Small dental practices keep telling us that they want stain and plaque off teeth quickly, but won't buy a separate machine for it. I'd like a hand-held air polisher that blasts air, bicarbonate powder and water, and clicks onto the turbine quick coupler they already have. The unit's pedal starts and stops it. One 15 g sachet (about 13 cm³ poured, grains to 0.15 mm) is a fill. The dentist must see what's left, and aim any way without upsetting the powder. None may get back into the unit's hose.

The unit gives air at 0.2 to 0.5 MPa and water at 0.05 to 0.5 MPa; test anything that holds air at 0.75. Keep water under 200 mL/min. The coupler locks on a plug 11.6 mm across, in a round groove 10.1 mm across at its floor, centred 7.5 mm from the plug's end. Its nose needs an 8 mm bore 14.5 mm deep, then 3.7 mm for another 4.5 mm. It has its own seals; water leaves its tip, drive air its shoulder, and other lines must be blanked. No standard fixes that nose, so treat those sizes as provisional.

Keep it under 200 g and 220 mm end to end, and no thicker than 18 mm where the fingers hold it. It should survive 20 N sideways on the tip and 100 N on the middle of the grip. Whatever goes near the mouth is autoclaved at 135 °C after each patient, and must be ready for that in seconds without a tool. The rest will land in there by mistake, so nothing may soften. We'll make 3,000 a year at €150 or less each. We're a small handpiece shop: stock drills go 14 diameters deep at most, and there's money for two simple tools.

**Design reasoning**

## What the sachet, the mouth and the steriliser ask

The powder needs 13 cm³, and about one and a half times that above it to whirl in: some 33 cm³. It should stay level while the nozzle is aimed, so the nozzle must turn independently of it. The part near the mouth must come off, leaving the powder behind. Air and water need separate ways across both the powder space and that turning joint.

## Where the powder lives

| Option | At the brief's limits | Verdict |
|---|---|---|
| Inside the grip | 18 mm outside, 16 mm bore: 33 cm³ takes 164 mm. With 36 mm of nozzle and 10 mm of plug, 10 mm of the 220 remain for valve and ends | no room; powder goes to the autoclave |
| Pot fixed on the grip | any size | tips whenever the grip is rolled |
| Chamber between hose and grip | 38.5 mm bore, about 34 cm³ | chosen |

The chamber is a round-bottomed bowl with a screwed cap and a window. Stem and neck leave it 22° below its centre plane. Level with that plane, a 17 mm stem would rise 8.5 mm above it, into the cap's thread.

The bowl holds about 15 cm³ of metal: 41 g in aluminium, 121 g in steel. Steel would put the 180 g handpiece at 260 g.

The cap's O-ring is squeezed from 3 to 2.5 mm, where the window's lip lands on the rim. It lodges behind the ring's thread, so window and cap come off together.

## Powder out, never back

Air enters by two forked tubes with 0.6 mm side ports, which stir the powder. The cloud leaves through four 0.6 mm holes in a closed head at the chamber's centre, where the level changes least as the chamber tilts. It then follows a 1.2 mm bore to the nozzle, a 0.9 mm tube and a 0.65 mm hardened jet, four grains wide.

A 3 mm silicone ball shuts the inlet when the pedal is let go. Its spring presses with 0.16 N on a 2.1 mm seat circle, 3.5 mm², so it opens at about 0.05 MPa, well under the lowest supply.

The hose plug is a separate screwed piece. If the coupler's nose measures differently, only the plug changes, and taking it out frees the valve for cleaning.

## Water past the powder and round the swivel

A drilled way round the bowl's wall would have to curve, so water crosses the chamber in a closed 1.5 mm tube. At the swivel it enters a ring-shaped gallery between two O-rings, and flows at any angle of the grip.

A 0.4 mm hole in the nozzle nut meters it. At 0.5 MPa the speed is √(2 × 500,000/1000) = 32 m/s; through 0.126 mm² at a discharge factor of 0.65 that is about 155 mL/min. But the hole is two diameters long, and such holes can reach 0.8: 191 mL/min. The water leaves as a 0.15 mm ring round the jet, to bind the dust.

## A grip that turns and comes off

A screwed or bayonet grip would undo itself as the dentist aims, unless it had a second, turning joint. A ball latch does both jobs. Three 2.5 mm balls sit 0.45 mm deep in the socket's groove and let it spin. They hold the pressure's thrust: 0.5 MPa on a 7.3 mm bore, 21 N, or 24 N with the air at its 0.75 MPa test.

Drawing the collar back 2.5 mm brings a recess over the balls. Its spring, at 0.83 N/mm, gives 5.3 N at rest and 7.4 N drawn back. The aluminium collar carries a hardened liner where the balls press. The liner is 0.06 mm oversize, because aluminium outgrows it by 0.023 mm at 135 °C.

The stem's and neck's M12 stubs are 11.2 mm across at the relief and 9.2 mm inside. With 100 N at 52 mm from the bowl, the neck's sees 5,200 Nmm / 75 mm³ = 69 MPa, a quarter of 6061's yield.

## A thin tube and a firm finger

The nozzle's outer tube is 2.9 mm across with a 0.5 mm wall. A 20 N push acts 31.6 mm from the nut: 632 Nmm / 1.95 mm³ = 324 MPa. Annealed 304 yields near 205 MPa, so this tube is 420, hardened to 50 HRC.

## What each piece is made of

Every €3,000 of tooling adds €1 to each piece of the first year. A cast bowl would still need its thread and ports machined, so the €150 aim favours turning it. The two tools go to the window and its gasket.

| Pieces | Material | Process and what it asks |
|---|---|---|
| Bowl, cap ring, stem, neck, collar | aluminium 6061 | turn, anodise; mill the ports and flutes; thread reliefs |
| Dome | PPSU | mould; 2 mm wall, draft, gate on the hidden flange |
| Gasket | silicone | stamp; flat ring |
| Plug, insert | brass C360 | turn, drill, plate; straight passages |
| Cage, liner, socket | stainless 420 | turn, harden, grind |
| Grip shell, spigot, nose, nozzle nut, tip, jet heads, pickup head | stainless 304 | turn; mill or drill as needed |
| Nose ring | stainless 303 | turn, thread |
| Jet | stainless 420 | turn from hexagon bar, harden |
| Outer nozzle tube | stainless 420 | bend soft, harden |
| Other tubes and lines | stainless 304 | cut stock tube, bend |
| Two springs | stainless | coil, closed ends |

PPSU is chosen over polycarbonate because it stands repeated steam at 135 °C. Stem and neck share one thread, seal bore and O-ring. O-rings, balls, snap ring and the M2 blanking screw are bought.

The drill limit shapes the fine holes. The socket's 1 mm water hole is 13.9 diameters deep. The spigot's 0.65 mm hole starts beside a pilot kept to 5.2 mm, so its drill stands out 13.7. The plug's air hole is 1.6 mm, reached through the coupler's bore at 13.4.

## Putting it together

1. Braze heads, lines and nozzle. Socket, jet and outer tube harden as they cool; then temper them.
2. Screw and bond stem and neck into the bowl.
3. Join the water tube to the insert through the open bowl, then bond in the air tubes.
4. Drop in valve spring, ball and O-ring; screw in the plug.
5. Bond in the spigot. Screw in the cage with its balls, collar, spring and snap ring.
6. Slide the nose onto the lines in wet epoxy, press this core into the grip from behind, tighten the nose ring, and cure. The lines have 0.7 mm of end room, so they carry no clamping load.
7. Screw in the nozzle, fit the cap, latch the grip, and test.

## Against the brief

| Target | Verdict |
|---|---|
| Under 200 g | met: 180 g |
| Under 220 mm | met: about 195 mm, corner to corner, at the grip's longest angle |
| Grip to 18 mm | met: 16.2 mm |
| 15 g sachet | met by sum: 13.3 cm³ lie below the lowest feed hole with the cap upright. This sets the pickup tube's 20 mm: at 19 mm only 12.9 would, 1% too little. The tube climbs inward at 22°, so the last millimetre lifts the holes 1 mm × sin 22° = 0.37 mm, which over the bore's 11.6 cm² adds 0.4 cm³. As 13.3 is only 2% above "about 13", release waits for a poured sachet that stays below the holes |
| Clean quickly; see the powder; aim any way | window and free swivel provided; even feed and cleaning speed to be tested |
| Pedal starts and stops it | air, water and valve follow the pedal, but the chamber's 34 cm³ still blows out through the jet; this run-on must be timed, and a vent added if it's too long |
| No powder into the hose | check valve provided; to be tested |
| Air and water ranges, 0.75 MPa test | to be tested; the bowl's thinnest wall sees about 5 MPa, and the PPSU dome's 2 mm flange, taken as a plain strip, bends at about 20 MPa against a yield near 70 |
| Water under 200 mL/min | not shown: 155 to 191 at 0.5 MPa, before the drill's tolerance; measure it, and make the 0.4 mm hole smaller if it passes 200 |
| 20 N on the tip | met: the tube has ample reserve; the soft nut yields first, at its O-ring groove, near 205 MPa × 9.9 mm³ / 39 mm = 52 N |
| 100 N on the grip | met with the chamber held: 69 MPa in the neck's stub |
| 135 °C | materials suit; bonds and the liner's fit to be tested |
| Off in seconds, no tool | met: one 2.5 mm pull on the collar; O-ring drag to be tested |
| Coupler | made to the given sizes; sealing to be tested on a real one |
| Drills to 14 diameters | met; the spigot's long centre bore is drilled from both ends |
| Two simple tools | met: dome and gasket |
| 3,000 a year at €150 | not costed; served by turned parts, stock tube and shared threads and seals, but open until parts are quoted and assembly is timed |

Weak spots I accept: the water's 0.15 mm outlet ring can scale up, so the nozzle comes off for cleaning, with a 7 mm spanner. The plug has only 0.5 mm between its air hole and the water bore, and 0.2 mm at that bore's chamfered mouth, to be rechecked with the coupler. The jet's wall is 0.325 mm over its last 1.8 mm. Stem and neck are bonded, so a damaged one costs the bowl.

design.py (build123d, millimetres) builds the pieces and their assembly, and ends with product, the parts list, where each made piece names the folder of its shop programs. Its other words: bodies: what moves as one, the first standing still; joins: how the copies of a body hold; joints: a tree, each at 0 in the pose drawn; after: joints that move first; holds_by: the pair that keeps a setting, or hand, or load; stops: copies that meet at the end of a range; springs: their two ends; order: each copy with the way it comes from, and how far; show: about six seconds of the product at work; stands: false if it is held, hung or bolted down; comes_out: pulls right out; along: threaded on before the wire is fixed; yearly: how many are made in a year; spec: the ratings, loads, sizes and flows of such a product; turn: leaves its place by turning; aside: pushed off its place meanwhile; tolerances: datums, sizes and fits that matter, by piece. Part 1 of 2:

FILE: design.py
"""Dental air polisher: a powder chamber between a hose stem and a latched, swivelling grip."""
from math import cos, radians, sin, sqrt, tan

from build123d import *


# Turned outlines are rows of (diameter, z), rising in z. A third number reaches that point by an arc:
# positive bulges away from the axis. Drilled holes are (diameter, mouth, direction, depth), and a countersink's diameter if they have one.
UP, DOWN = (0, 0, 1), (0, 0, -1)
EDGE, LEAD = 0.2, 0.3  # broken edges; lead-ins of threads and seals
LEAN, DROOP = 52, 22  # chamber axis from upright; each branch below the chamber's equator

# Seals and passages
CORD, SQUEEZED, GLAND = 1, 0.8, 1.4  # O-ring cord, its room across and along the axis
SMALL_RING, NOZZLE_RING, SWIVEL_RING, BRANCH_RING = 2, 4.5, 5.5, 7.5
SMALL_BORE, NOZZLE_BORE, SWIVEL_BORE, BRANCH_BORE = 3.7, 6.3, 7.3, 9.2
ENTRY, ENTRY_L = 0.8, 1.1  # seal bores open by this, over this length: 20 degrees, and wider than their O-rings
PILOT_DEPTH, PILOT_SHORT, PILOT_TAPER = 6, 0.6, 0.8  # a pilot's tapered end stays off the floor, where the reamer stops
SEAL_PLAY, GAP, END_PLAY = 0.1, 0.05, 0.5  # in sealed bores; in brazed, bonded and running fits; beyond a cut tube's end
SMALL_PIN, SWIVEL_PIN, BRANCH_PIN = (d - SEAL_PLAY for d in (SMALL_BORE, SWIVEL_BORE, BRANCH_BORE))
SOCKET_D = BRANCH_BORE - GAP
PASSAGE, PORT, WATER_RUN, LINE_PASSAGE = 1.2, 0.6, 1.3, 1
AIR_D, AIR_WALL, WATER_D, WATER_WALL = 2, 0.4, 1.5, 0.25  # air and powder tubes; water tubes
WATER_IN, WATER_ACROSS, WATER_OUT = 2.5, 2.2, 3  # water runs this far off the axis: in the chamber, at the swivel, and elsewhere
TUBE_SEAT, LINE_SEAT, FUNNEL = 4, 3, 2.3  # how deep tubes sit: in the chamber and nose, and in the socket and heads; the water tube's lead-in

# Chamber
BOWL_D, BOWL_DEPTH, BOWL_SHOULDER, SEAT = 48, 21.5, 0.5, 22  # SEAT: from the centre to each branch's shoulder
BOWL_BASE_D, BOWL_BASE, BOWL_BASE_R, BOWL_WAIST, BOWL_SIDE_R = 24.6, -19, 32, -1.5, 19  # a flatter base blends into the side
CHAMBER_D, FLOOR_D, RIM = 38.5, 12, 8.5
CAP_THREAD, CAP_PITCH, CAP_RELIEF = 46, 1.5, 2.5
CAP_RING, CAP_CORD, CAP_SQUEEZED, CAP_GROOVE_D = 40, 3, 2.5, 46.4  # the O-ring lodges behind the cap's thread, and keeps the dome in
CAP_D, CAP_WAIST, CAP_FOOT_D, CAP_FOOT, CAP_TOP, WINDOW_D = 52, 7.5, 49.4, 1.1, 18, 37.6
CAP_SIDE_R, CAP_TOP_R = 15.5, 12
CAP_FLUTES, CAP_FLUTE_D, CAP_FLUTE_DEPTH = 24, 5, 0.6
DOME_D, DOME_TOP = 37, 24.2
DOME_WALL, FLANGE_D, DRAFT = 2, 44.2, 1
GATE_FLAT = 0.4  # a flat on the flange's rim keeps the gate's scar off the ring; it stops outside the O-ring's crest
LIP_D, LIP_BORE = 39.6, 36.6  # the dome's lip lands on the bowl's rim: it limits the squeeze and keeps powder off the O-ring
GASKET_D, GASKET_BORE, GASKET_T, GASKET_SQUEEZED = FLANGE_D, 36.6, 0.5, 0.45  # a cushion between flange and ring
CAP_CORE_D, DOME_AT = CAP_THREAD - CAP_PITCH, RIM + CAP_SQUEEZED
CAP_SHOULDER = DOME_AT + DOME_WALL + GASKET_SQUEEZED

# Branches
STEM_D, STEM_L, NECK_D, NECK_L = 17, 30, 16.5, 13.5
THREAD, PITCH, RELIEF, STUB = 12, 0.5, 1, 4  # M12 x 0.5 in both branches; stubs and cage are thin sleeves, threaded as far as there is room
CORE_D, ROOT_D = THREAD - PITCH, THREAD - 0.8
FLANGE = CORE_D - SEAL_PLAY
INNER_END = 16  # insert and spigot end this far from the centre

# Hose end
PLUG_D, PLUG_NECK_D, PLUG_GROOVE_D, PLUG_OUT = 11.6, 10.8, 10.1, 10.2
PLUG_IN, PLUG_NOSE, PLUG_THREAD, PLUG_BOSS = 14, 4, 8, 5  # the plug unscrews, to clean the valve or to suit another coupler
# Ported as such couplers usually are: water at the tip of the stepped nose, drive air at its shoulder; the plain bore blanks the other lines
COUPLER_D, COUPLER_L, COUPLER_TIP_D, COUPLER_TIP = 8, 14.5, 3.7, 4.5
PLUG_HOLES_D, PLUG_HOLES_R, KEY_DEPTH, CROSS_AT, WATER_SLANT = 1.6, 3.15, 2, 2.6, 10  # a stock drill reaches these holes through the bore
BLANK_D, BLANK_PITCH, BLANK_L = 2, 0.4, 2  # ISO 4026 M2 x 2 shuts the air's cross hole
INSERT_HEAD, VALVE_DEPTH, GALLERY_D = 3, 12, BRANCH_RING + 2 * CORD
VALVE_BALL, VALVE_SEAT_D, VALVE_LIFT = 3, 2.4, 1
VALVE_SPRING = dict(wire=0.2, outer=2.6, active_coils=6, free_length=6)  # opens at 0.05 MPa
FORK_X, FORK_Y, FORK_DIP, FORK_ANGLE, FORK_R, FORK_LEG, FORK_ARM = -1.2, 1.45, 25, 45, 5, 8.5, 11
HEAD_D, HEAD_L, PICKUP_L, WATER_BEND_R = 3, 6, 20, 20  # the pickup's ports lie just past the chamber's centre, high enough to clear a sachet
PLUG_AT = SEAT + STEM_L - PLUG_IN
INSERT_L = PLUG_AT - INNER_END
BALL_AT = PLUG_AT - PLUG_BOSS + VALVE_SEAT_D / 2 - VALVE_BALL / sqrt(2)
VALVE_SPRING_L = BALL_AT - sqrt(VALVE_BALL**2 - (VALVE_SPRING["outer"] - 2 * VALVE_SPRING["wire"]) ** 2) / 2 - (PLUG_AT - VALVE_DEPTH)

# Latch and swivel; "_AT" is measured along the branch from the chamber's centre
COLLAR_AT, COLLAR_L, COLLAR_D, COLLAR_RIDGE, COLLAR_REAR_D = 34.5, 13, 20.7, 4.8, 17.4
COLLAR_FLANK_R, COLLAR_RIDGE_R = 14, 2.8
COLLAR_TRAVEL, RECESS_D, RAMP_D = 2.5, 15.1, 14.5  # the recess runs on as the liner's seat
LINER_PRESS, LINER_LIP, LAND_L = 0.06, 0.8, 3  # the hard liner bears the balls, and stays tight in the autoclave
COLLAR_SPRING = dict(wire=0.9, outer=14.1, active_coils=3, free_length=15)  # 5 to 8 N
POCKET_D, FLANGE_AT, CAGE_AT, HEAD_AT, CAGE_D = 14.5, 24, 26, 41.9, 13.2
KEY_SLOT, KEY_SLOT_DEPTH = 2, 1.2  # a key unscrews the whole latch, which bares the swivel's O-rings
BALLS, BALL_D, BALLS_AT, POCKET_DEPTH, THROAT_D, RACE_FLOOR = 3, 2.5, 43.9, 1.75, 2.25, 1.3
STOP_AT, STOP_BORE, STOP_D, STOP_T = 31.5, 11.4, 14, 1  # flat snap ring SW 12, the spring's seat
SOCKET_AT, SWIVEL_DEPTH, SOCKET_IN, GALLERY, REGISTER = 32.6, 5.5, 4, 1, 2
SWIVEL_PILOT, ACROSS_D, ACROSS_L = 4.8, 0.65, 3.5  # the pilot, and the water's fine hole beside it, are short enough for a stock drill
LAND_D, RACE_D = CAGE_D + 2 * GAP, CAGE_D - 2 * BALL_D
BALL_R = (RACE_D + LAND_D) / 4  # the balls stand midway between the socket's race and the liner's land
POCKET_AT, SPRING_AT, LINER_AT = STOP_AT - LEAD, STOP_AT + STOP_T, HEAD_AT - LINER_LIP
LINER_L = LINER_LIP + LAND_L + (RAMP_D - LAND_D) / 2
COLLAR_SPRING_L = LINER_AT - SPRING_AT
BALL_TRAVEL = (RECESS_D - BALL_D) / 2 - BALL_R

# Grip
GRIP_AT, GRIP_L, GRIP_D, WAIST_D, WAIST, GRIP_END_D = 47.7, 52.5, 16.2, 12.8, 26, 11.8
GRIP_STRAIGHT, GRIP_REAR_R, WAIST_R, GRIP_FRONT_R = 8, 87, 13, 90
GRIP_FLUTES, GRIP_FLUTE_D, GRIP_FLUTE_FROM, GRIP_FLUTE_TO = 10, 5, (13.5, 32), (12.7, 49)  # the ends of each flute's floor
SOCKET_FLANGE, PRESS = 14, 0.08  # the flange is knurled, and pressed home on a shoulder in the shell
GRIP_BORES = (13, 19), (11.2, 44)  # the shell is hollowed in steps (diameter, to z)
NOSE_D, NOSE_END_D, NOSE_OUT, NOSE_CROWN, NOSE_SIDE_R = 11.3, 9.8, 4.2, 1, 8
NOSE_IN, NOSE_FLANGE_D, NOSE_FLANGE, NOSE_THREAD = 17, 11, 2, 9  # the ring, M9 x 0.5, draws the nose's flange against a step in the shell
NUT_THREAD, NUT_THREAD_L, NUT_LAND, NOSE_ROOM = 6, 5, 1.3, 10  # M6 x 0.5
LINE_PLAY = 0.7  # beyond the lines' ends in the nose: they slide there until socket and nose are both home
NOSE_SEAT = TUBE_SEAT + LINE_PLAY
NOSE_AT = GRIP_AT + GRIP_L
NUT_AT = NOSE_AT + NOSE_OUT
SOCKET_L = GRIP_AT + SOCKET_IN - SOCKET_AT
LINE_AT = GRIP_AT + SOCKET_IN - LINE_SEAT
LINE_L = NOSE_AT - NOSE_IN + TUBE_SEAT - LINE_AT

# Nozzle
NUT_D, NUT_H, NOZZLE_D, TIP_D, TIP_L = 8.4, 4.5, 2.9, 3.7, 5.5
NUT_FLATS, NUT_RIM = 7, 0.6  # across two spanner flats, which stop above the rim that seats on the nose
NOZZLE_RUNS, NOZZLE_BENDS, NOZZLE_R = (4.8, 14.3, 3.2), (-27, 93), 6  # straights from the nut to the tip, and the bends between
NOZZLE_WALL, INNER_D, INNER_WALL, NOZZLE_SEAT = 0.5, 1.4, 0.25, 4
ORIFICE, JET_D, JET_HEX, JET_BODY, JET_SEAT = 0.65, 1.3, 2.2, 1.7, 1.2  # the hexagon centres the jet in the tip, and water passes its flats
TIP_SEAT, TIP_ROOM, TIP_GUIDE_D, TIP_END_D, JET_PROUD = 1.5, 0.5, 2.6, 2.1, 0.2
CURTAIN, METER = 0.15, 0.4  # the ring of water round the jet; the hole that limits it to 0.1 litre a minute at 0.2 MPa
NUT_SHANK = NOSE_ROOM + PILOT_DEPTH - PILOT_SHORT
JET_AT = TIP_SEAT + TIP_ROOM


def half_section(rows):
    """The face between an outline and the axis."""
    points = [(d / 2, z) for d, z, *_ in rows]
    with BuildSketch(Plane.XZ) as section:
        with BuildLine():
            for start, end, row in zip(points, points[1:], rows[1:]):
                RadiusArc(start, end, -row[2]) if len(row) > 2 else Line(start, end)
            Polyline(*dict.fromkeys([points[-1], (0, points[-1][1]), (0, points[0][1]), points[0]]))
        make_face()
    return section.sketch


def turn(outline, bore=None):
    """Revolves the outline about z, and takes the bore out of it."""
    revolve(half_section(outline), Axis.Z)
    if bore:
        revolve(half_section(bore), Axis.Z, mode=Mode.SUBTRACT)


def cut_grooves(grooves):
    """Outside grooves: (floor diameter, z of the lower flank, width)."""
    for d, z, width in grooves:
        ring = Wire.make_polygon([(d / 2, 0, z), (d, 0, z), (d, 0, z + width), (d / 2, 0, z + width)])
        revolve(Face(ring), Axis.Z, mode=Mode.SUBTRACT)


def drill(holes):
    """Holes that end in the drill's point."""
    for d, mouth, direction, depth, *sink in holes:
        start = [(sink[0], -d), (sink[0], 0), (d, (sink[0] - d) / 2)] if sink else [(d, -d)]
        bit = half_section([*start, (d, depth), (0, depth + d / 2 / tan(radians(59)))])
        add(Plane(mouth, z_dir=direction) * Solid.revolve(bit.face(), 360, Axis.Z), mode=Mode.SUBTRACT)


def gland(bore, z):
    """The groove for an O-ring that seals in this bore."""
    return bore - 2 * SQUEEZED, z, GLAND


def drill_point(d, to_d):
    """How far a 140 degree point takes to narrow from d to to_d."""
    return (d - to_d) / 2 / tan(radians(70))


def radial(d, r, z, depth, count):
    """Holes evenly spaced round the axis, drilled inward from radius r."""
    ways = [(cos(radians(360 * i / count)), sin(radians(360 * i / count))) for i in range(count)]
    return [(d, (r * x, r * y, z), (-x, -y, 0), depth) for x, y in ways]


def centre_line(runs, bends, radius):
    """Straights and bends in the XZ plane, from the origin along z; a positive bend turns toward +x."""
    at, edges = Location(), []
    for run, bend in zip(runs, [*bends, 0]):
        edges.append(at * Edge.make_line((0, 0, 0), (0, 0, run)))
        at *= Pos(0, 0, run)
        if bend:
            side = radius if bend > 0 else -radius
            along = [at * Pos(side, 0, 0) * Rot(0, bend * f, 0) * Pos(-side, 0, 0) for f in (0, 0.5, 1)]
            edges.append(Edge.make_three_point_arc(*(place.position for place in along)))
            at = along[-1]
    return Wire(edges), at


def tube(d, wall, runs, bends=(), radius=0):
    with BuildPart() as part:
        with BuildSketch():
            Circle(d / 2)
            Circle(d / 2 - wall, mode=Mode.SUBTRACT)
        sweep(path=centre_line(runs, bends, radius)[0])
    return part.part


# ---- Chamber: z from its centre toward the window
BOWL_OUT = [(0, -BOWL_DEPTH), (BOWL_BASE_D, BOWL_BASE, BOWL_BASE_R), (BOWL_D, BOWL_WAIST, BOWL_SIDE_R), (BOWL_D, BOWL_SHOULDER),
            (CAP_THREAD, BOWL_SHOULDER), (CAP_THREAD, RIM - 0.9), (CAP_THREAD - 1.8, RIM)]
BOWL_FLOOR = -sqrt(CHAMBER_D**2 - FLOOR_D**2) / 2
BOWL_BORE = [(FLOOR_D, BOWL_FLOOR), (CHAMBER_D, 0, CHAMBER_D / 2), (CHAMBER_D, RIM)]
BOWL_GROOVES = [(CAP_THREAD - 2, BOWL_SHOULDER, CAP_RELIEF)]
FRONT_PORT = Rot(0, -90 - DROOP, 0) * Rot(0, 0, 180)  # z runs out along the branch, x away from the cap
REAR_PORT = Rot(0, 90 + DROOP, 0)
PORTS = [(FRONT_PORT, NECK_D + EDGE), (REAR_PORT, STEM_D + EDGE)]


def make_bowl():
    with BuildPart() as bowl:
        turn(BOWL_OUT, BOWL_BORE)
        cut_grooves(BOWL_GROOVES)
        for port, seat_d in PORTS:
            with Locations(port * Pos(0, 0, BOWL_D / 2)):
                CounterBoreHole(THREAD / 2, seat_d / 2, BOWL_D / 2 - SEAT, BOWL_D / 4)
    return bowl.part


CAP_OUT = [(CAP_FOOT_D, CAP_FOOT), (CAP_D, CAP_WAIST, CAP_SIDE_R), (WINDOW_D + 0.8, CAP_TOP, CAP_TOP_R)]
CAP_GROOVE_AT = DOME_AT - CAP_CORD
CAP_BORE = [(CAP_THREAD + 0.6, CAP_FOOT), (CAP_THREAD, CAP_FOOT + LEAD), (CAP_THREAD, CAP_GROOVE_AT), (CAP_GROOVE_D, CAP_GROOVE_AT), (CAP_GROOVE_D, DOME_AT),
            (CAP_CORE_D, DOME_AT), (CAP_CORE_D, CAP_SHOULDER), (WINDOW_D, CAP_SHOULDER), (WINDOW_D, CAP_TOP)]
CAP_FLUTE_R = (CAP_D + CAP_FLUTE_D) / 2 - CAP_FLUTE_DEPTH


def make_cap_ring():
    with BuildPart() as ring:
        turn(CAP_OUT, CAP_BORE)
        with PolarLocations(CAP_FLUTE_R, CAP_FLUTES):
            Hole(CAP_FLUTE_D / 2, CAP_TOP)
    return ring.part


def make_dome():
    eaves, top = CAP_TOP - DOME_AT, DOME_TOP - DOME_AT
    eaves_d = DOME_D - 2 * (eaves - DOME_WALL) * tan(radians(DRAFT))
    crown = ((eaves_d / 2) ** 2 + (top - eaves) ** 2) / (2 * (top - eaves))
    with BuildPart() as dome:
        turn([(LIP_D - 0.1, -CAP_SQUEEZED), (LIP_D, 0), (FLANGE_D, 0), (FLANGE_D - 0.1, DOME_WALL), (DOME_D, DOME_WALL), (eaves_d, eaves), (0, top, crown)],
             [(LIP_BORE + 0.1, -CAP_SQUEEZED), (LIP_BORE, 0), (DOME_D - 2 * DOME_WALL, 0), (eaves_d - 2 * DOME_WALL, eaves - 1), (0, top - DOME_WALL, crown - DOME_WALL)])
        rims = dome.edges().filter_by(GeomType.CIRCLE).filter_by(lambda e: e.is_closed).group_by(Axis.Z)
        fillet(rims[-1] + rims[-2], 1.5)
        flange_top = dome.faces().filter_by(Axis.Z).sort_by(Axis.Z)[-1]
        lip_roots = dome.edges().filter_by_position(Axis.Z, 0, 0).sort_by(SortBy.RADIUS)[1:3]
        fillet(flange_top.inner_wires()[0].edges() + lip_roots, 0.5)
        split(bisect_by=Plane.YZ.offset(FLANGE_D / 2 - GATE_FLAT), keep=Keep.BOTTOM)
    return dome.part


def make_gasket():
    with BuildPart() as gasket:
        with BuildSketch():
            Circle(GASKET_D / 2)
            Circle(GASKET_BORE / 2, mode=Mode.SUBTRACT)
        extrude(amount=GASKET_T)
    return gasket.part


# ---- Branches: z from the shoulder on the bowl outward
def branch_outline(d, length):
    return [(THREAD - 2 * LEAD, -STUB), (THREAD, LEAD - STUB), (THREAD, 0), (d, 0), (d, length - EDGE), (d - 2 * EDGE, length)]


def branch_bore(shoulder, thread_from):
    return [(BRANCH_BORE, -STUB), (BRANCH_BORE, shoulder - 2 * LEAD), (BRANCH_BORE + 2 * LEAD, shoulder), (CORE_D, shoulder), (CORE_D, thread_from), (THREAD, thread_from)]


STUB_GROOVES = [(ROOT_D, -RELIEF, RELIEF)]
STEM_OUT = branch_outline(STEM_D, STEM_L)
STEM_TAPPED = STEM_L - PLUG_IN - PITCH  # the plug's thread starts well behind the tap's lead
STEM_BORE = branch_bore(STEM_L - PLUG_IN - INSERT_HEAD, STEM_TAPPED) + [(THREAD, STEM_L)]


def make_stem():
    with BuildPart() as stem:
        turn(STEM_OUT, STEM_BORE)
        cut_grooves(STUB_GROOVES)
    return stem.part


NECK_OUT = branch_outline(NECK_D, NECK_L)
NECK_TAPPED = FLANGE_AT - SEAT + 1.5 * PITCH
NECK_BORE = branch_bore(FLANGE_AT - SEAT, NECK_TAPPED) + [(THREAD, POCKET_AT - SEAT), (POCKET_D, POCKET_AT - SEAT), (POCKET_D, NECK_L)]


def make_neck():
    with BuildPart() as neck:
        turn(NECK_OUT, NECK_BORE)
        cut_grooves(STUB_GROOVES)
    return neck.part


# ---- Hose end
BRANCH_GLAND = gland(BRANCH_BORE, 4.5)
INSERT_OUT = [(BRANCH_PIN - 2 * LEAD, 0), (BRANCH_PIN, LEAD), (BRANCH_PIN, INSERT_L - INSERT_HEAD), (FLANGE - 2 * EDGE, INSERT_L - INSERT_HEAD),
              (FLANGE, INSERT_L - INSERT_HEAD + EDGE), (FLANGE, INSERT_L)]
VALVE_FLOOR = INSERT_L - VALVE_DEPTH
INSERT_BORE = [(SMALL_BORE, VALVE_FLOOR), (SMALL_BORE, INSERT_L - SQUEEZED - LEAD), (SMALL_BORE + 2 * LEAD, INSERT_L - SQUEEZED),
               (GALLERY_D, INSERT_L - SQUEEZED), (GALLERY_D, INSERT_L)]
WATER_SEAT = (WATER_D + GAP, (WATER_IN, 0, 0), UP, TUBE_SEAT + END_PLAY, FUNNEL)
INSERT_HOLES = [  # the air holes run on beside the ball, and carry the air round it
    *[(d, (FORK_X, y, 0), UP, depth) for y in (FORK_Y, -FORK_Y) for d, depth in ((AIR_D + GAP, TUBE_SEAT), (WATER_D + GAP, BALL_AT - INNER_END))],
    WATER_SEAT, (WATER_RUN, (WATER_IN, 0, 0), UP, VALVE_FLOOR - 1)]
GALLERY_HOLES = [(PASSAGE, (WATER_OUT, 0, INSERT_L - SQUEEZED), DOWN, VALVE_DEPTH + 1.5)]


def make_insert():
    with BuildPart() as insert:
        turn(INSERT_OUT, INSERT_BORE)
        cut_grooves([BRANCH_GLAND])
        drill(INSERT_HOLES + GALLERY_HOLES)
    return insert.part


PLUG_L = PLUG_IN + PLUG_OUT
PLUG_THREAD_FROM, PLUG_THREAD_TO = PLUG_NOSE + LEAD, PLUG_NOSE + LEAD + PLUG_THREAD
PLUG_GROOVE_R, PLUG_GROOVE_AT = 0.75, PLUG_IN + 2.7  # the coupler's lock balls run here
PLUG_OUTLINE = [(SMALL_PIN - 2 * EDGE, -PLUG_BOSS), (SMALL_PIN, EDGE - PLUG_BOSS), (SMALL_PIN, 0), (FLANGE - 2 * EDGE, 0), (FLANGE, EDGE), (FLANGE, PLUG_NOSE),
                (THREAD, PLUG_THREAD_FROM), (THREAD, PLUG_THREAD_TO), (PLUG_NECK_D, PLUG_THREAD_TO + 0.6), (PLUG_NECK_D, PLUG_GROOVE_AT + 0.7),
                (PLUG_D, PLUG_GROOVE_AT + 1.3), (PLUG_D, PLUG_L - 0.4), (PLUG_D - 0.8, PLUG_L)]
COUPLER_FLOOR = PLUG_L - COUPLER_L
COUPLER_END = COUPLER_FLOOR - COUPLER_TIP

PLUG_AIRWAY = [(VALVE_SEAT_D, -PLUG_BOSS), (PASSAGE, (VALVE_SEAT_D - PASSAGE) / 2 - PLUG_BOSS), (PASSAGE, CROSS_AT - EDGE)]

PLUG_BORE = [(COUPLER_TIP_D, COUPLER_END), (COUPLER_TIP_D, COUPLER_FLOOR - LEAD), (COUPLER_TIP_D + 2 * LEAD, COUPLER_FLOOR), (COUPLER_D, COUPLER_FLOOR),
             (COUPLER_D, PLUG_L - ENTRY_L), (COUPLER_D + ENTRY, PLUG_L)]
PLUG_GLAND = gland(SMALL_BORE, 1.2 - PLUG_BOSS)
WATER_INLET = Pos(WATER_IN, 0, 0) * Rot(0, -WATER_SLANT, 0)
BLANK = Pos(-FLANGE / 2, 0, CROSS_AT) * Rot(0, -90, 0)
BLANK_TAPPED = BLANK_L + 2 * BLANK_PITCH
PLUG_HOLES = [
    *[(PLUG_HOLES_D, (0, y, COUPLER_FLOOR), DOWN, KEY_DEPTH) for y in (PLUG_HOLES_R, -PLUG_HOLES_R)],  # for a pin key
    (PASSAGE, (WATER_IN, 0, 0), tuple(Plane(WATER_INLET).z_dir), COUPLER_END + LEAD),  # water, from the coupler's tip to the gallery
    (PLUG_HOLES_D, (-PLUG_HOLES_R, 0, COUPLER_FLOOR), DOWN, COUPLER_FLOOR - CROSS_AT - EDGE),  # air, from its shoulder
    (BLANK_D - BLANK_PITCH, tuple(BLANK.position), (1, 0, 0), FLANGE / 2 + EDGE)]  # and across to the valve


def make_plug():
    with BuildPart() as plug:
        turn(PLUG_OUTLINE, PLUG_BORE)
        revolve(half_section(PLUG_AIRWAY), Axis.Z, mode=Mode.SUBTRACT)
        cut_grooves([PLUG_GLAND])
        with Locations((0, 0, PLUG_GROOVE_AT)):
            Torus(PLUG_GROOVE_D / 2 + PLUG_GROOVE_R, PLUG_GROOVE_R, mode=Mode.SUBTRACT)
        drill(PLUG_HOLES)
        with Locations(BLANK):
            Hole(BLANK_D / 2, BLANK_TAPPED)
    return plug.part


def make_valve_spring():
    return tube(VALVE_SPRING["outer"], VALVE_SPRING["wire"], [VALVE_SPRING_L])


# ---- Inside the chamber
AIR_TUBE = (AIR_D, AIR_WALL, (FORK_LEG, FORK_ARM), (FORK_ANGLE,), FORK_R)
WATER_LEG = INNER_END + TUBE_SEAT - (WATER_IN + WATER_BEND_R) * tan(radians(DROOP))
WATER_TUBE = (WATER_D, WATER_WALL, (WATER_LEG, WATER_LEG), (2 * DROOP,), WATER_BEND_R)
PICKUP_TUBE = (AIR_D, AIR_WALL, (PICKUP_L,))
HEAD_OUT = [(HEAD_D, 0), (HEAD_D, HEAD_L - LEAD), (HEAD_D - 2 * LEAD, HEAD_L)]
HEAD_BORE = [(AIR_D + GAP, 0), (AIR_D + GAP, LINE_SEAT), (PASSAGE, LINE_SEAT), (PASSAGE, HEAD_L - 1)]
JET_PORTS, PICKUP_PORTS = (radial(PORT, HEAD_D / 2, HEAD_L - 1.7, HEAD_D / 2 - LEAD, count) for count in (2, 4))


def make_air_tube():
    return tube(*AIR_TUBE)


def make_water_tube():
    return tube(*WATER_TUBE)


def make_pickup_tube():
    return tube(*PICKUP_TUBE)


def make_jet_head():
    with BuildPart() as head:
        turn(HEAD_OUT, HEAD_BORE)
        drill(JET_PORTS)
    return head.part


def make_pickup_head():
    with BuildPart() as head:
        turn(HEAD_OUT, HEAD_BORE)
        drill(PICKUP_PORTS)
    return head.part


# ---- Latch and swivel
SPIGOT_STEP = SOCKET_AT + SWIVEL_DEPTH - GALLERY - INNER_END
SPIGOT_L = SOCKET_AT + SWIVEL_DEPTH + SWIVEL_PILOT - PILOT_SHORT - INNER_END
FLANGE_FROM, FLANGE_TO = FLANGE_AT - INNER_END, CAGE_AT - INNER_END
SPIGOT_OUT = [(BRANCH_PIN - 2 * LEAD, 0), (BRANCH_PIN, LEAD), (BRANCH_PIN, FLANGE_FROM), (FLANGE - 2 * EDGE, FLANGE_FROM), (FLANGE, FLANGE_FROM + EDGE),
              (FLANGE, FLANGE_TO), (SOCKET_D, FLANGE_TO), (SOCKET_D, FLANGE_TO + REGISTER),  # centred in the bore that guides the socket
              (SWIVEL_PIN, FLANGE_TO + REGISTER + 1), (SWIVEL_PIN, SPIGOT_STEP - LEAD), (SWIVEL_PIN - 2 * LEAD, SPIGOT_STEP),
              (SMALL_PIN, SPIGOT_STEP), (SMALL_PIN, SPIGOT_L - PILOT_TAPER), (SMALL_PIN - 2 * LEAD, SPIGOT_L)]
SPIGOT_BORE = [(AIR_D + GAP, 0), (AIR_D + GAP, TUBE_SEAT), (PASSAGE, TUBE_SEAT), (PASSAGE, SPIGOT_L)]
SPIGOT_GLANDS = [BRANCH_GLAND, gland(SWIVEL_BORE, SPIGOT_STEP - 1.1 - GLAND), gland(SMALL_BORE, SPIGOT_L - PILOT_TAPER - 0.5 - GLAND)]
SPIGOT_HOLES = [WATER_SEAT, (WATER_RUN, (WATER_IN, 0, 0), UP, SPIGOT_STEP - ACROSS_L), (ACROSS_D, (WATER_ACROSS, 0, SPIGOT_STEP), DOWN, ACROSS_L + EDGE)]


def make_spigot():
    with BuildPart() as spigot:
        turn(SPIGOT_OUT, SPIGOT_BORE)
        cut_grooves(SPIGOT_GLANDS)
        drill(SPIGOT_HOLES)
    return spigot.part


CAGE_L, CAGE_THREAD, CAGE_HEAD = GRIP_AT - CAGE_AT, STOP_AT - CAGE_AT, HEAD_AT - CAGE_AT
CAGE_OUT = [(THREAD - 2 * LEAD, 0), (THREAD, LEAD), (THREAD, CAGE_HEAD), (CAGE_D, CAGE_HEAD), (CAGE_D, CAGE_L - LEAD), (CAGE_D - 2 * LEAD, CAGE_L)]
CAGE_BORE = [(BRANCH_BORE, 0), (BRANCH_BORE, CAGE_L - EDGE), (BRANCH_BORE + 2 * EDGE, CAGE_L)]
CAGE_GROOVES = [(STOP_BORE, CAGE_THREAD, STOP_T + 0.1)]
CAGE_POCKETS = [hole for d, depth in ((BALL_D + 0.1, POCKET_DEPTH), (THROAT_D, BALL_D))  # the throat keeps each ball in
                for hole in radial(d, CAGE_D / 2, BALLS_AT - CAGE_AT, depth, BALLS)]


def make_cage():
    with BuildPart() as cage:
        turn(CAGE_OUT, CAGE_BORE)
        cut_grooves(CAGE_GROOVES)
        with Locations((0, 0, CAGE_L)):
            Box(KEY_SLOT, 2 * CAGE_D, 2 * KEY_SLOT_DEPTH, mode=Mode.SUBTRACT)
        drill(CAGE_POCKETS)
    return cage.part


COLLAR_OUT = [(COLLAR_REAR_D, 0), (COLLAR_D - 0.6, COLLAR_RIDGE - 1.4, COLLAR_FLANK_R), (COLLAR_D - 0.8, COLLAR_RIDGE + 1.3, COLLAR_RIDGE_R),
              (GRIP_D, COLLAR_L, -COLLAR_FLANK_R)]
COLLAR_STOP = SEAT + NECK_L - COLLAR_AT + COLLAR_TRAVEL
LINER_SEAT = LINER_AT - COLLAR_AT  # a shoulder behind the liner keeps the collar on when it springs forward
COLLAR_BORE = [(NECK_D + EDGE, 0), (NECK_D + EDGE, COLLAR_STOP), (POCKET_D, COLLAR_STOP), (POCKET_D, LINER_SEAT), (RECESS_D, LINER_SEAT), (RECESS_D, COLLAR_L)]


def make_collar():
    with BuildPart() as collar:
        turn(COLLAR_OUT, COLLAR_BORE)
    return collar.part


LINER_OUT = [(RECESS_D - EDGE / 2, 0), (RECESS_D + LINER_PRESS, LEAD), (RECESS_D + LINER_PRESS, LINER_L)]
LINER_BORE = [(THREAD + EDGE, 0), (THREAD + EDGE, LINER_LIP), (LAND_D, LINER_LIP), (LAND_D, LINER_LIP + LAND_L), (RAMP_D, LINER_L)]


def make_collar_liner():
    with BuildPart() as liner:
        turn(LINER_OUT, LINER_BORE)
    return liner.part


def make_collar_spring():
    return tube(COLLAR_SPRING["outer"], COLLAR_SPRING["wire"], [COLLAR_SPRING_L])


# ---- Grip
RACE, RACE_MOUTH = BALLS_AT - SOCKET_AT, RACE_FLOOR + SOCKET_D - RACE_D  # flanks of 45 degrees lift the freed balls
SOCKET_OUT = [(SOCKET_D - 2 * EDGE, 0), (SOCKET_D, 2 * LEAD), (SOCKET_D, RACE - RACE_MOUTH / 2), (RACE_D, RACE - RACE_FLOOR / 2),
              (RACE_D, RACE + RACE_FLOOR / 2), (SOCKET_D, RACE + RACE_MOUTH / 2), (SOCKET_D, SOCKET_L - SOCKET_IN),
              (SOCKET_FLANGE + PRESS, SOCKET_L - SOCKET_IN), (SOCKET_FLANGE + PRESS, SOCKET_L - LEAD), (SOCKET_FLANGE - EDGE, SOCKET_L)]
SOCKET_BORE = [(SWIVEL_BORE + ENTRY, 0), (SWIVEL_BORE, ENTRY_L), (SWIVEL_BORE, SWIVEL_DEPTH), (SMALL_BORE + ENTRY, SWIVEL_DEPTH), (SMALL_BORE, SWIVEL_DEPTH + ENTRY_L),
               (SMALL_BORE, SWIVEL_DEPTH + SWIVEL_PILOT), (PASSAGE, SWIVEL_DEPTH + SWIVEL_PILOT), (PASSAGE, SOCKET_L - LINE_SEAT),
               (AIR_D + GAP, SOCKET_L - LINE_SEAT), (AIR_D + GAP, SOCKET_L)]
SOCKET_HOLES = [(d, (WATER_OUT, 0, SOCKET_L), DOWN, depth) for d, depth in ((WATER_D + GAP, LINE_SEAT), (LINE_PASSAGE, SOCKET_L - SWIVEL_DEPTH + LEAD))]


def make_socket():
    with BuildPart() as socket:
        turn(SOCKET_OUT, SOCKET_BORE)
        drill(SOCKET_HOLES)
    return socket.part


GRIP_OUT = [(GRIP_D, 0), (GRIP_D, GRIP_STRAIGHT), (WAIST_D + 0.4, WAIST - 2, GRIP_REAR_R), (WAIST_D + 0.2, WAIST + 2, -WAIST_R), (GRIP_END_D, GRIP_L, GRIP_FRONT_R)]
(REAR_D, REAR_TO), (MIDDLE_D, MIDDLE_TO) = GRIP_BORES
GRIP_BORE = [(SOCKET_FLANGE, 0), (SOCKET_FLANGE, SOCKET_IN), (REAR_D, SOCKET_IN), (REAR_D, REAR_TO), (MIDDLE_D, REAR_TO + 3),
             (MIDDLE_D, MIDDLE_TO), (BRANCH_BORE, MIDDLE_TO), (BRANCH_BORE, GRIP_L)]


def make_grip_shell():
    start, end = (Vector((d + GRIP_FLUTE_D) / 2, 0, z) for d, z in (GRIP_FLUTE_FROM, GRIP_FLUTE_TO))
    flute = Solid.make_cylinder(GRIP_FLUTE_D / 2, (end - start).length + 4, Plane(start - (end - start).normalized() * 2, z_dir=end - start))
    with BuildPart() as shell:
        turn(GRIP_OUT, GRIP_BORE)
        with PolarLocations(0, GRIP_FLUTES):
            add(flute, mode=Mode.SUBTRACT)
    return shell.part


POWDER_LINE, WATER_LINE = (AIR_D, AIR_WALL, (LINE_L,)), (WATER_D, WATER_WALL, (LINE_L,))


def make_powder_line():
    return tube(*POWDER_LINE)


def make_water_line():
    return tube(*WATER_LINE)


NOSE_STEP, NOSE_FLOOR = MIDDLE_TO - GRIP_L, NOSE_OUT - NOSE_ROOM
NOSE_OUTLINE = [(SOCKET_D - 2 * LEAD, -NOSE_IN), (SOCKET_D, LEAD - NOSE_IN), (SOCKET_D, NOSE_STEP - NOSE_FLANGE), (NOSE_FLANGE_D, NOSE_STEP - NOSE_FLANGE),
                (NOSE_FLANGE_D, NOSE_STEP), (SOCKET_D, NOSE_STEP), (SOCKET_D, -RELIEF - LEAD), (NOSE_THREAD, -RELIEF), (NOSE_THREAD, NOSE_OUT - LEAD), (NOSE_THREAD - 2 * LEAD, NOSE_OUT)]
NOSE_GROOVES = [(NOSE_THREAD - 0.8, -RELIEF, RELIEF)]
NOSE_TAPPED, NOSE_SEAL = NOSE_FLOOR + 1, NOSE_OUT - NUT_LAND - GLAND
NOSE_BORE = [(AIR_D + GAP, -NOSE_IN), (AIR_D + GAP, NOSE_SEAT - NOSE_IN), (PASSAGE, NOSE_SEAT - NOSE_IN), (PASSAGE, NOSE_FLOOR - PILOT_DEPTH),
             (SMALL_BORE, NOSE_FLOOR - PILOT_DEPTH), (SMALL_BORE, NOSE_FLOOR - ENTRY_L), (SMALL_BORE + ENTRY, NOSE_FLOOR), (NUT_THREAD - PITCH, NOSE_FLOOR),
             (NUT_THREAD - PITCH, NOSE_TAPPED), (NUT_THREAD, NOSE_TAPPED), (NUT_THREAD, NOSE_SEAL), (NOZZLE_BORE, NOSE_SEAL),
             (NOZZLE_BORE, NOSE_OUT - ENTRY_L), (NOZZLE_BORE + ENTRY, NOSE_OUT)]
NOSE_HOLES = [(d, (WATER_OUT, 0, -NOSE_IN), UP, depth) for d, depth in ((WATER_D + GAP, NOSE_SEAT), (LINE_PASSAGE, NOSE_IN + NOSE_FLOOR + END_PLAY))]


def make_nose():
    with BuildPart() as nose:
        turn(NOSE_OUTLINE, NOSE_BORE)
        cut_grooves(NOSE_GROOVES)
        drill(NOSE_HOLES)
    return nose.part


NOSE_RING_OUT = [(NOSE_D - 2 * EDGE, 0), (NOSE_D, NOSE_CROWN), (NOSE_END_D, NOSE_OUT, NOSE_SIDE_R)]


def make_nose_ring():
    with BuildPart() as ring:
        turn(NOSE_RING_OUT, [(NOSE_THREAD, 0), (NOSE_THREAD, NOSE_OUT)])
    return ring.part


# ---- Nozzle: z from the nose's face
NUT_NECK = -NUT_LAND - GLAND
NUT_STEP, JACKET_D = NUT_NECK - NUT_THREAD_L, NOZZLE_D - 2 * NOZZLE_WALL
NUT_OUT = [(SMALL_PIN - 2 * LEAD, -NUT_SHANK), (SMALL_PIN, PILOT_TAPER - NUT_SHANK), (SMALL_PIN, NUT_STEP), (NUT_THREAD - 2 * LEAD, NUT_STEP),
           (NUT_THREAD, NUT_STEP + LEAD), (NUT_THREAD, -NUT_LAND), (NOZZLE_BORE - SEAL_PLAY, EDGE - NUT_LAND), (NOZZLE_BORE - SEAL_PLAY, 0),
           (NUT_D, 0), (NUT_D, NUT_RIM), (NOZZLE_D + 0.6, NUT_H, 5)]
NUT_BORE = [(INNER_D + GAP, -NUT_SHANK), (INNER_D + GAP, -NOSE_ROOM), (JACKET_D, -NOSE_ROOM), (JACKET_D, NUT_H - NOZZLE_SEAT),
            (NOZZLE_D + GAP, NUT_H - NOZZLE_SEAT), (NOZZLE_D + GAP, NUT_H)]
NUT_GLANDS = [gland(SMALL_BORE, PILOT_TAPER + 0.5 - NUT_SHANK), gland(NOZZLE_BORE, NUT_NECK)]
NUT_HOLES = radial(METER, SMALL_PIN / 2, (NUT_STEP - NOSE_ROOM) / 2, 1, 1)


def make_nozzle_nut():
    with BuildPart() as nut:
        turn(NUT_OUT, NUT_BORE)
        cut_grooves(NUT_GLANDS)
        with BuildSketch(Plane.XY.offset(NUT_RIM)):
            with GridLocations(0, NUT_FLATS + NUT_D, 1, 2):
                Rectangle(NUT_D, NUT_D)
        extrude(amount=NUT_H, mode=Mode.SUBTRACT)
        drill(NUT_HOLES)
    return nut.part


def nozzle_runs(in_nut, in_tip):
    return NOZZLE_RUNS[0] + in_nut, NOZZLE_RUNS[1], NOZZLE_RUNS[2] + in_tip


OUTER_TUBE = (NOZZLE_D, NOZZLE_WALL, nozzle_runs(NOZZLE_SEAT, TIP_SEAT), NOZZLE_BENDS, NOZZLE_R)
INNER_TUBE = (INNER_D, INNER_WALL, nozzle_runs(NUT_H + NUT_SHANK, JET_AT + JET_SEAT), NOZZLE_BENDS, NOZZLE_R)


def make_outer_tube():
    return tube(*OUTER_TUBE)


def make_inner_tube():
    return tube(*INNER_TUBE)


TIP_END, TIP_GUIDE, OUTLET_D = TIP_L - JET_PROUD, JET_AT + JET_BODY + LEAD, JET_D + 2 * CURTAIN
TIP_OUT = [(TIP_D, 0), (TIP_D, TIP_L - 1.4), (TIP_END_D, TIP_END, 2)]
TIP_BORE = [(NOZZLE_D + GAP, 0), (NOZZLE_D + GAP, TIP_SEAT), (TIP_GUIDE_D, TIP_SEAT), (TIP_GUIDE_D, TIP_GUIDE),
            (OUTLET_D, TIP_GUIDE + drill_point(TIP_GUIDE_D, OUTLET_D)), (OUTLET_D, TIP_END)]


def make_tip():
    with BuildPart() as tip:
        turn(TIP_OUT, TIP_BORE)
    return tip.part


JET_L = TIP_L - JET_AT
JET_BORE = [(INNER_D + GAP, 0), (INNER_D + GAP, JET_SEAT), (ORIFICE, JET_SEAT + drill_point(INNER_D + GAP, ORIFICE)), (ORIFICE, JET_L)]


def make_jet():
    with BuildPart() as jet:
        with BuildSketch():
            RegularPolygon(JET_HEX / 2, 6, major_radius=False)
        extrude(amount=JET_BODY)
        turn([(JET_D, JET_BODY), (JET_D, JET_L)], JET_BORE)
    return jet.part


# ---- Bought
def make_o_ring(bore, cord=CORD):
    with BuildPart() as ring:
        Torus((bore + cord) / 2, cord / 2)
    return ring.part


def make_ball(d):
    with BuildPart() as ball:
        Sphere(d / 2)
    return ball.part

def make_stop_ring():
    with BuildPart() as ring:
        revolve(half_section([(STOP_D, 0), (STOP_D, STOP_T)]), Axis.Z, 340)
        Hole(STOP_BORE / 2, STOP_T)
    return ring.part

def make_blanking_screw():
    with BuildPart() as screw:
        turn([(BLANK_D - 0.5, -BLANK_L), (BLANK_D, 0.25 - BLANK_L), (BLANK_D, 0)])
        with BuildSketch():
            RegularPolygon(0.45, 6, major_radius=False)
        extrude(amount=-0.8, mode=Mode.SUBTRACT)
    return screw.part


# ---- Places
TAIL = radians(90 - LEAN - DROOP)
CHAMBER = Pos(0, 0, (PLUG_AT + PLUG_L) * cos(TAIL) + (PLUG_D / 2 - 0.4) * sin(TAIL)) * Rot(0, LEAN, 0)
FRONT, REAR, INWARD = CHAMBER * FRONT_PORT, CHAMBER * REAR_PORT, Rot(180, 0, 0)
TUBE_END = INNER_END + TUBE_SEAT
FORKS = [REAR * Pos(FORK_X, side * FORK_Y, TUBE_END) * Rot(0, 0, side * (90 - FORK_DIP)) * INWARD for side in (1, -1)]
JETS = [fork * centre_line(*AIR_TUBE[2:])[1] * Pos(0, 0, -LINE_SEAT) for fork in FORKS]
TIP = FRONT * Pos(0, 0, NUT_AT + NUT_H) * centre_line(NOZZLE_RUNS, NOZZLE_BENDS, NOZZLE_R)[1]
LOCKS = [FRONT * Rot(0, 0, 360 * i / BALLS) * Pos(BALL_R, 0, BALLS_AT) for i in range(BALLS)]


def front(z):
    return FRONT * Pos(0, 0, z)


def rear(z):
    return REAR * Pos(0, 0, z)


def seated(place, groove):
    return place * Pos(0, 0, groove[1] + GLAND / 2)


if __name__ == "__main__":
    air_tube, jet_head, lock_ball = make_air_tube(), make_jet_head(), make_ball(BALL_D)
    small_ring, branch_ring = make_o_ring(SMALL_RING), make_o_ring(BRANCH_RING)
    assembly = Compound(children=[
        CHAMBER * make_bowl(),  # Bowl-1
        CHAMBER * make_cap_ring(),  # Cap ring-1
        CHAMBER * Pos(0, 0, DOME_AT) * make_dome(),  # Dome-1
        CHAMBER * Pos(0, 0, DOME_AT + DOME_WALL) * make_gasket(),  # Gasket-1
        CHAMBER * Pos(0, 0, RIM + CAP_SQUEEZED / 2) * make_o_ring(CAP_RING, CAP_CORD),  # Cap O-ring-1
        rear(SEAT) * make_stem(),  # Stem-1
        rear(INNER_END) * make_insert(),  # Insert-1
        seated(rear(INNER_END), BRANCH_GLAND) * branch_ring,  # Branch O-ring-1
        rear(PLUG_AT - SQUEEZED / 2) * branch_ring,  # Branch O-ring-2
        rear(PLUG_AT - VALVE_DEPTH) * make_valve_spring(),  # Valve spring-1
        rear(BALL_AT) * make_ball(VALVE_BALL),  # Valve ball-1
        rear(PLUG_AT) * make_plug(),  # Plug-1
        rear(PLUG_AT) * BLANK * Pos(0, 0, -SEAL_PLAY) * make_blanking_screw(),  # Blanking screw-1
        seated(rear(PLUG_AT), PLUG_GLAND) * small_ring,  # Small O-ring-1
        *[fork * air_tube for fork in FORKS],  # Air tube
        *[jet * jet_head for jet in JETS],  # Jet head
        REAR * Pos(WATER_IN, 0, TUBE_END) * INWARD * make_water_tube(),  # Water tube-1
        front(TUBE_END) * INWARD * make_pickup_tube(),  # Pickup tube-1
        front(TUBE_END - PICKUP_L + LINE_SEAT) * INWARD * Rot(0, 0, 45) * make_pickup_head(),  # Pickup head-1
        front(SEAT) * make_neck(),  # Neck-1
        front(INNER_END) * make_spigot(),  # Spigot-1
        seated(front(INNER_END), SPIGOT_GLANDS[0]) * branch_ring,  # Branch O-ring-3
        seated(front(INNER_END), SPIGOT_GLANDS[1]) * make_o_ring(SWIVEL_RING),  # Swivel O-ring-1
        seated(front(INNER_END), SPIGOT_GLANDS[2]) * small_ring,  # Small O-ring-2
        front(CAGE_AT) * make_cage(),  # Cage-1
        front(SPRING_AT) * make_collar_spring(),  # Collar spring-1
        *[lock * lock_ball for lock in LOCKS],  # Lock ball
        front(COLLAR_AT) * make_collar(),  # Collar-1
        front(LINER_AT) * make_collar_liner(),  # Collar liner-1
        front(STOP_AT) * make_stop_ring(),  # Stop ring-1
        front(GRIP_AT) * Rot(0, 0, -10) * make_grip_shell(),  # Grip shell-1
        front(SOCKET_AT) * make_socket(),  # Socket-1
        front(LINE_AT) * make_powder_line(),  # Powder line-1
        front(LINE_AT) * Pos(WATER_OUT, 0, 0) * make_water_line(),  # Water line-1
        front(NOSE_AT) * make_nose(),  # Nose-1
        front(NOSE_AT) * make_nose_ring(),  # Nose ring-1
        front(NUT_AT) * make_nozzle_nut(),  # Nozzle nut-1
        seated(front(NUT_AT), NUT_GLANDS[0]) * small_ring,  # Small O-ring-3
        seated(front(NUT_AT), NUT_GLANDS[1]) * make_o_ring(NOZZLE_RING),  # Nozzle O-ring-1
        front(NUT_AT + NUT_H - NOZZLE_SEAT) * make_outer_tube(),  # Outer tube-1
        front(NUT_AT - NUT_SHANK) * make_inner_tube(),  # Inner tube-1
        TIP * Pos(0, 0, JET_AT) * make_jet(),  # Jet-1
        TIP * make_tip(),  # Tip-1
    ])


def point(place, x=0, y=0, z=0):
    return list((place * Pos(x, y, z)).position)


def way(place, x=0, y=0, z=1):
    return list((place * Pos(x, y, z)).position - place.position)


def made(name, material, finish, *threads):
    """Threads are (male, diameter, pitch, from z, to z)."""
    piece = {"folder": name.lower().replace(" ", "_"), "material": material, "finish": finish}
    if threads:
        piece["threads"] = [{"male": male, "d": d, "pitch": pitch, "from": [0, 0, a], "to": [0, 0, b]} for male, d, pitch, a, b in threads]
    return {name: piece}


def put(copies, direction, travel):
    return {"put": copies.split(", "), "from": direction, "travel": travel}


def o_ring(bore, cord=CORD, material="rubber FKM"):
    return {"bought": f"ORING {bore}x{cord}", "material": material, "finish": "black rubber"}


ALUMINIUM, BRASS, STAINLESS, HARD_STAINLESS = "aluminium 6061-T6", "brass C360", "stainless steel 304", "stainless steel 420"
SATIN, STEEL = "aluminium", "stainless steel"
STUB_THREAD = (True, THREAD, PITCH, -STUB, -RELIEF)
PIECES = {
    **made("Bowl", ALUMINIUM, SATIN, (True, CAP_THREAD, CAP_PITCH, BOWL_SHOULDER + CAP_RELIEF, RIM)),
    **made("Cap ring", ALUMINIUM, SATIN, (False, CAP_THREAD, CAP_PITCH, CAP_FOOT, CAP_GROOVE_AT)),
    **made("Dome", "PPSU", "#3c4010 plastic"),  # translucent, so that the powder shows
    **made("Gasket", "silicone", "black rubber"),
    **made("Stem", ALUMINIUM, SATIN, STUB_THREAD, (False, THREAD, PITCH, STEM_TAPPED, STEM_L)),
    **made("Neck", ALUMINIUM, SATIN, STUB_THREAD, (False, THREAD, PITCH, NECK_TAPPED, POCKET_AT - SEAT)),
    **made("Collar", ALUMINIUM, SATIN),
    **made("Insert", BRASS, "nickel"),
    **made("Plug", BRASS, "chrome", (True, THREAD, PITCH, PLUG_THREAD_FROM, PLUG_THREAD_TO)),
    **made("Cage", HARD_STAINLESS, STEEL, (True, THREAD, PITCH, 0, CAGE_THREAD)),
    **made("Nose", STAINLESS, STEEL, (False, NUT_THREAD, PITCH, NOSE_TAPPED, NOSE_SEAL), (True, NOSE_THREAD, PITCH, 0, NOSE_OUT)),
    **made("Nose ring", "stainless steel 303", STEEL, (False, NOSE_THREAD, PITCH, 0, NOSE_OUT)),
    **made("Nozzle nut", STAINLESS, STEEL, (True, NUT_THREAD, PITCH, NUT_STEP, NUT_NECK)),
    "Cap O-ring": o_ring(CAP_RING, CAP_CORD, "silicone"),  # 50 Shore A, so that fingers close the cap
    "Branch O-ring": o_ring(BRANCH_RING), "Swivel O-ring": o_ring(SWIVEL_RING), "Nozzle O-ring": o_ring(NOZZLE_RING), "Small O-ring": o_ring(SMALL_RING),
    "Lock ball": {"bought": f"BALL {BALL_D}", "material": HARD_STAINLESS, "finish": STEEL},
    "Valve ball": {"bought": f"silicone valve ball {VALVE_BALL} mm", "material": "silicone", "finish": "white rubber"},
    "Stop ring": {"bought": "flat snap ring SW 12, stainless", "material": "stainless spring steel 301", "finish": STEEL, "flexible": True},
    "Blanking screw": {"bought": f"ISO4026 M{BLANK_D}x{BLANK_L}", "material": STAINLESS, "finish": STEEL},
}
for name in ("Socket", "Collar liner", "Jet", "Outer tube"):
    PIECES |= made(name, HARD_STAINLESS, STEEL)
for name in ("Spigot", "Grip shell", "Jet head", "Pickup head", "Air tube", "Water tube", "Pickup tube",
             "Powder line", "Water line", "Inner tube", "Tip", "Valve spring", "Collar spring"):
    PIECES |= made(name, STAINLESS, STEEL)
PIECES["Bowl"]["threads"] += [{"male": False, "d": THREAD, "pitch": PITCH, "from": point(port, z=SEAT), "to": point(port, z=SEAT - STUB)} for port, _ in PORTS]

OPEN, FORE, AFT, INTO_BOWL = way(CHAMBER), way(FRONT), way(REAR), way(FRONT, z=-1)
GRIP_PULL, CAP_OFF, NOZZLE_OFF = 20, 360 * RIM / CAP_PITCH, 360 * -NUT_STEP / PITCH
LOCK_NAMES = [f"lock ball {i + 1}" for i in range(BALLS)]
UNLOCKED = {name: BALL_TRAVEL for name in LOCK_NAMES}

product = {
    "name": "Dental air polisher",
    "yearly": 3000,
    "stands": False,
    "pieces": PIECES,
    "bodies": {
        "body": ["Bowl-1"],
        "cap": ["Cap ring-1", "Gasket-1", "Dome-1", "Cap O-ring-1"],
        "collar": ["Collar-1", "Collar liner-1"],
        "valve": ["Valve ball-1"],
        **{name: [f"Lock ball-{i + 1}"] for i, name in enumerate(LOCK_NAMES)},
        "grip": ["Grip shell-1", "Socket-1", "Powder line-1", "Water line-1", "Nose-1", "Nose ring-1"],
        "nozzle": ["Nozzle nut-1", "Small O-ring-3", "Nozzle O-ring-1", "Outer tube-1", "Inner tube-1", "Jet-1", "Tip-1"],
    },
    "joins": [
        # Furnace brazed
        *[[f"Jet head-{i}", f"Air tube-{i}", "braze"] for i in (1, 2)],
        *[["Pickup tube-1", end, "braze"] for end in ("Pickup head-1", "Spigot-1")],
        *[[line, "Socket-1", "braze"] for line in ("Powder line-1", "Water line-1")],
        *[["Outer tube-1", end, "braze"] for end in ("Nozzle nut-1", "Tip-1")],
        *[["Inner tube-1", end, "braze"] for end in ("Nozzle nut-1", "Jet-1")],
        # Bonded and sealed with an epoxy that bears the autoclave; it also locks the threads, which are screwed home with a collet
        *[[branch, "Bowl-1", "glue"] for branch in ("Stem-1", "Neck-1")],
        ["Insert-1", "Stem-1", "glue"], ["Spigot-1", "Neck-1", "glue"],  # so that plug and cage, which go in dry, can't twist the water tube
        *[[line, "Insert-1", "glue"] for line in ("Air tube-1", "Air tube-2", "Water tube-1")],  # a gauge on the rim aims the jet heads
        ["Water tube-1", "Spigot-1", "glue"], ["Blanking screw-1", "Plug-1", "glue"],
        *[[piece, "Nose-1", "glue"] for piece in ("Nose ring-1", "Grip shell-1")],
        *[[line, "Nose-1", "glue"] for line in ("Powder line-1", "Water line-1")],  # cured only after the socket is pressed and the ring is tight
        ["Socket-1", "Grip shell-1", "press"],  # epoxy in the knurl keeps steam out of the shell
        ["Collar liner-1", "Collar-1", "press"],
        ["Stop ring-1", "Cage-1", "snap"],
    ],
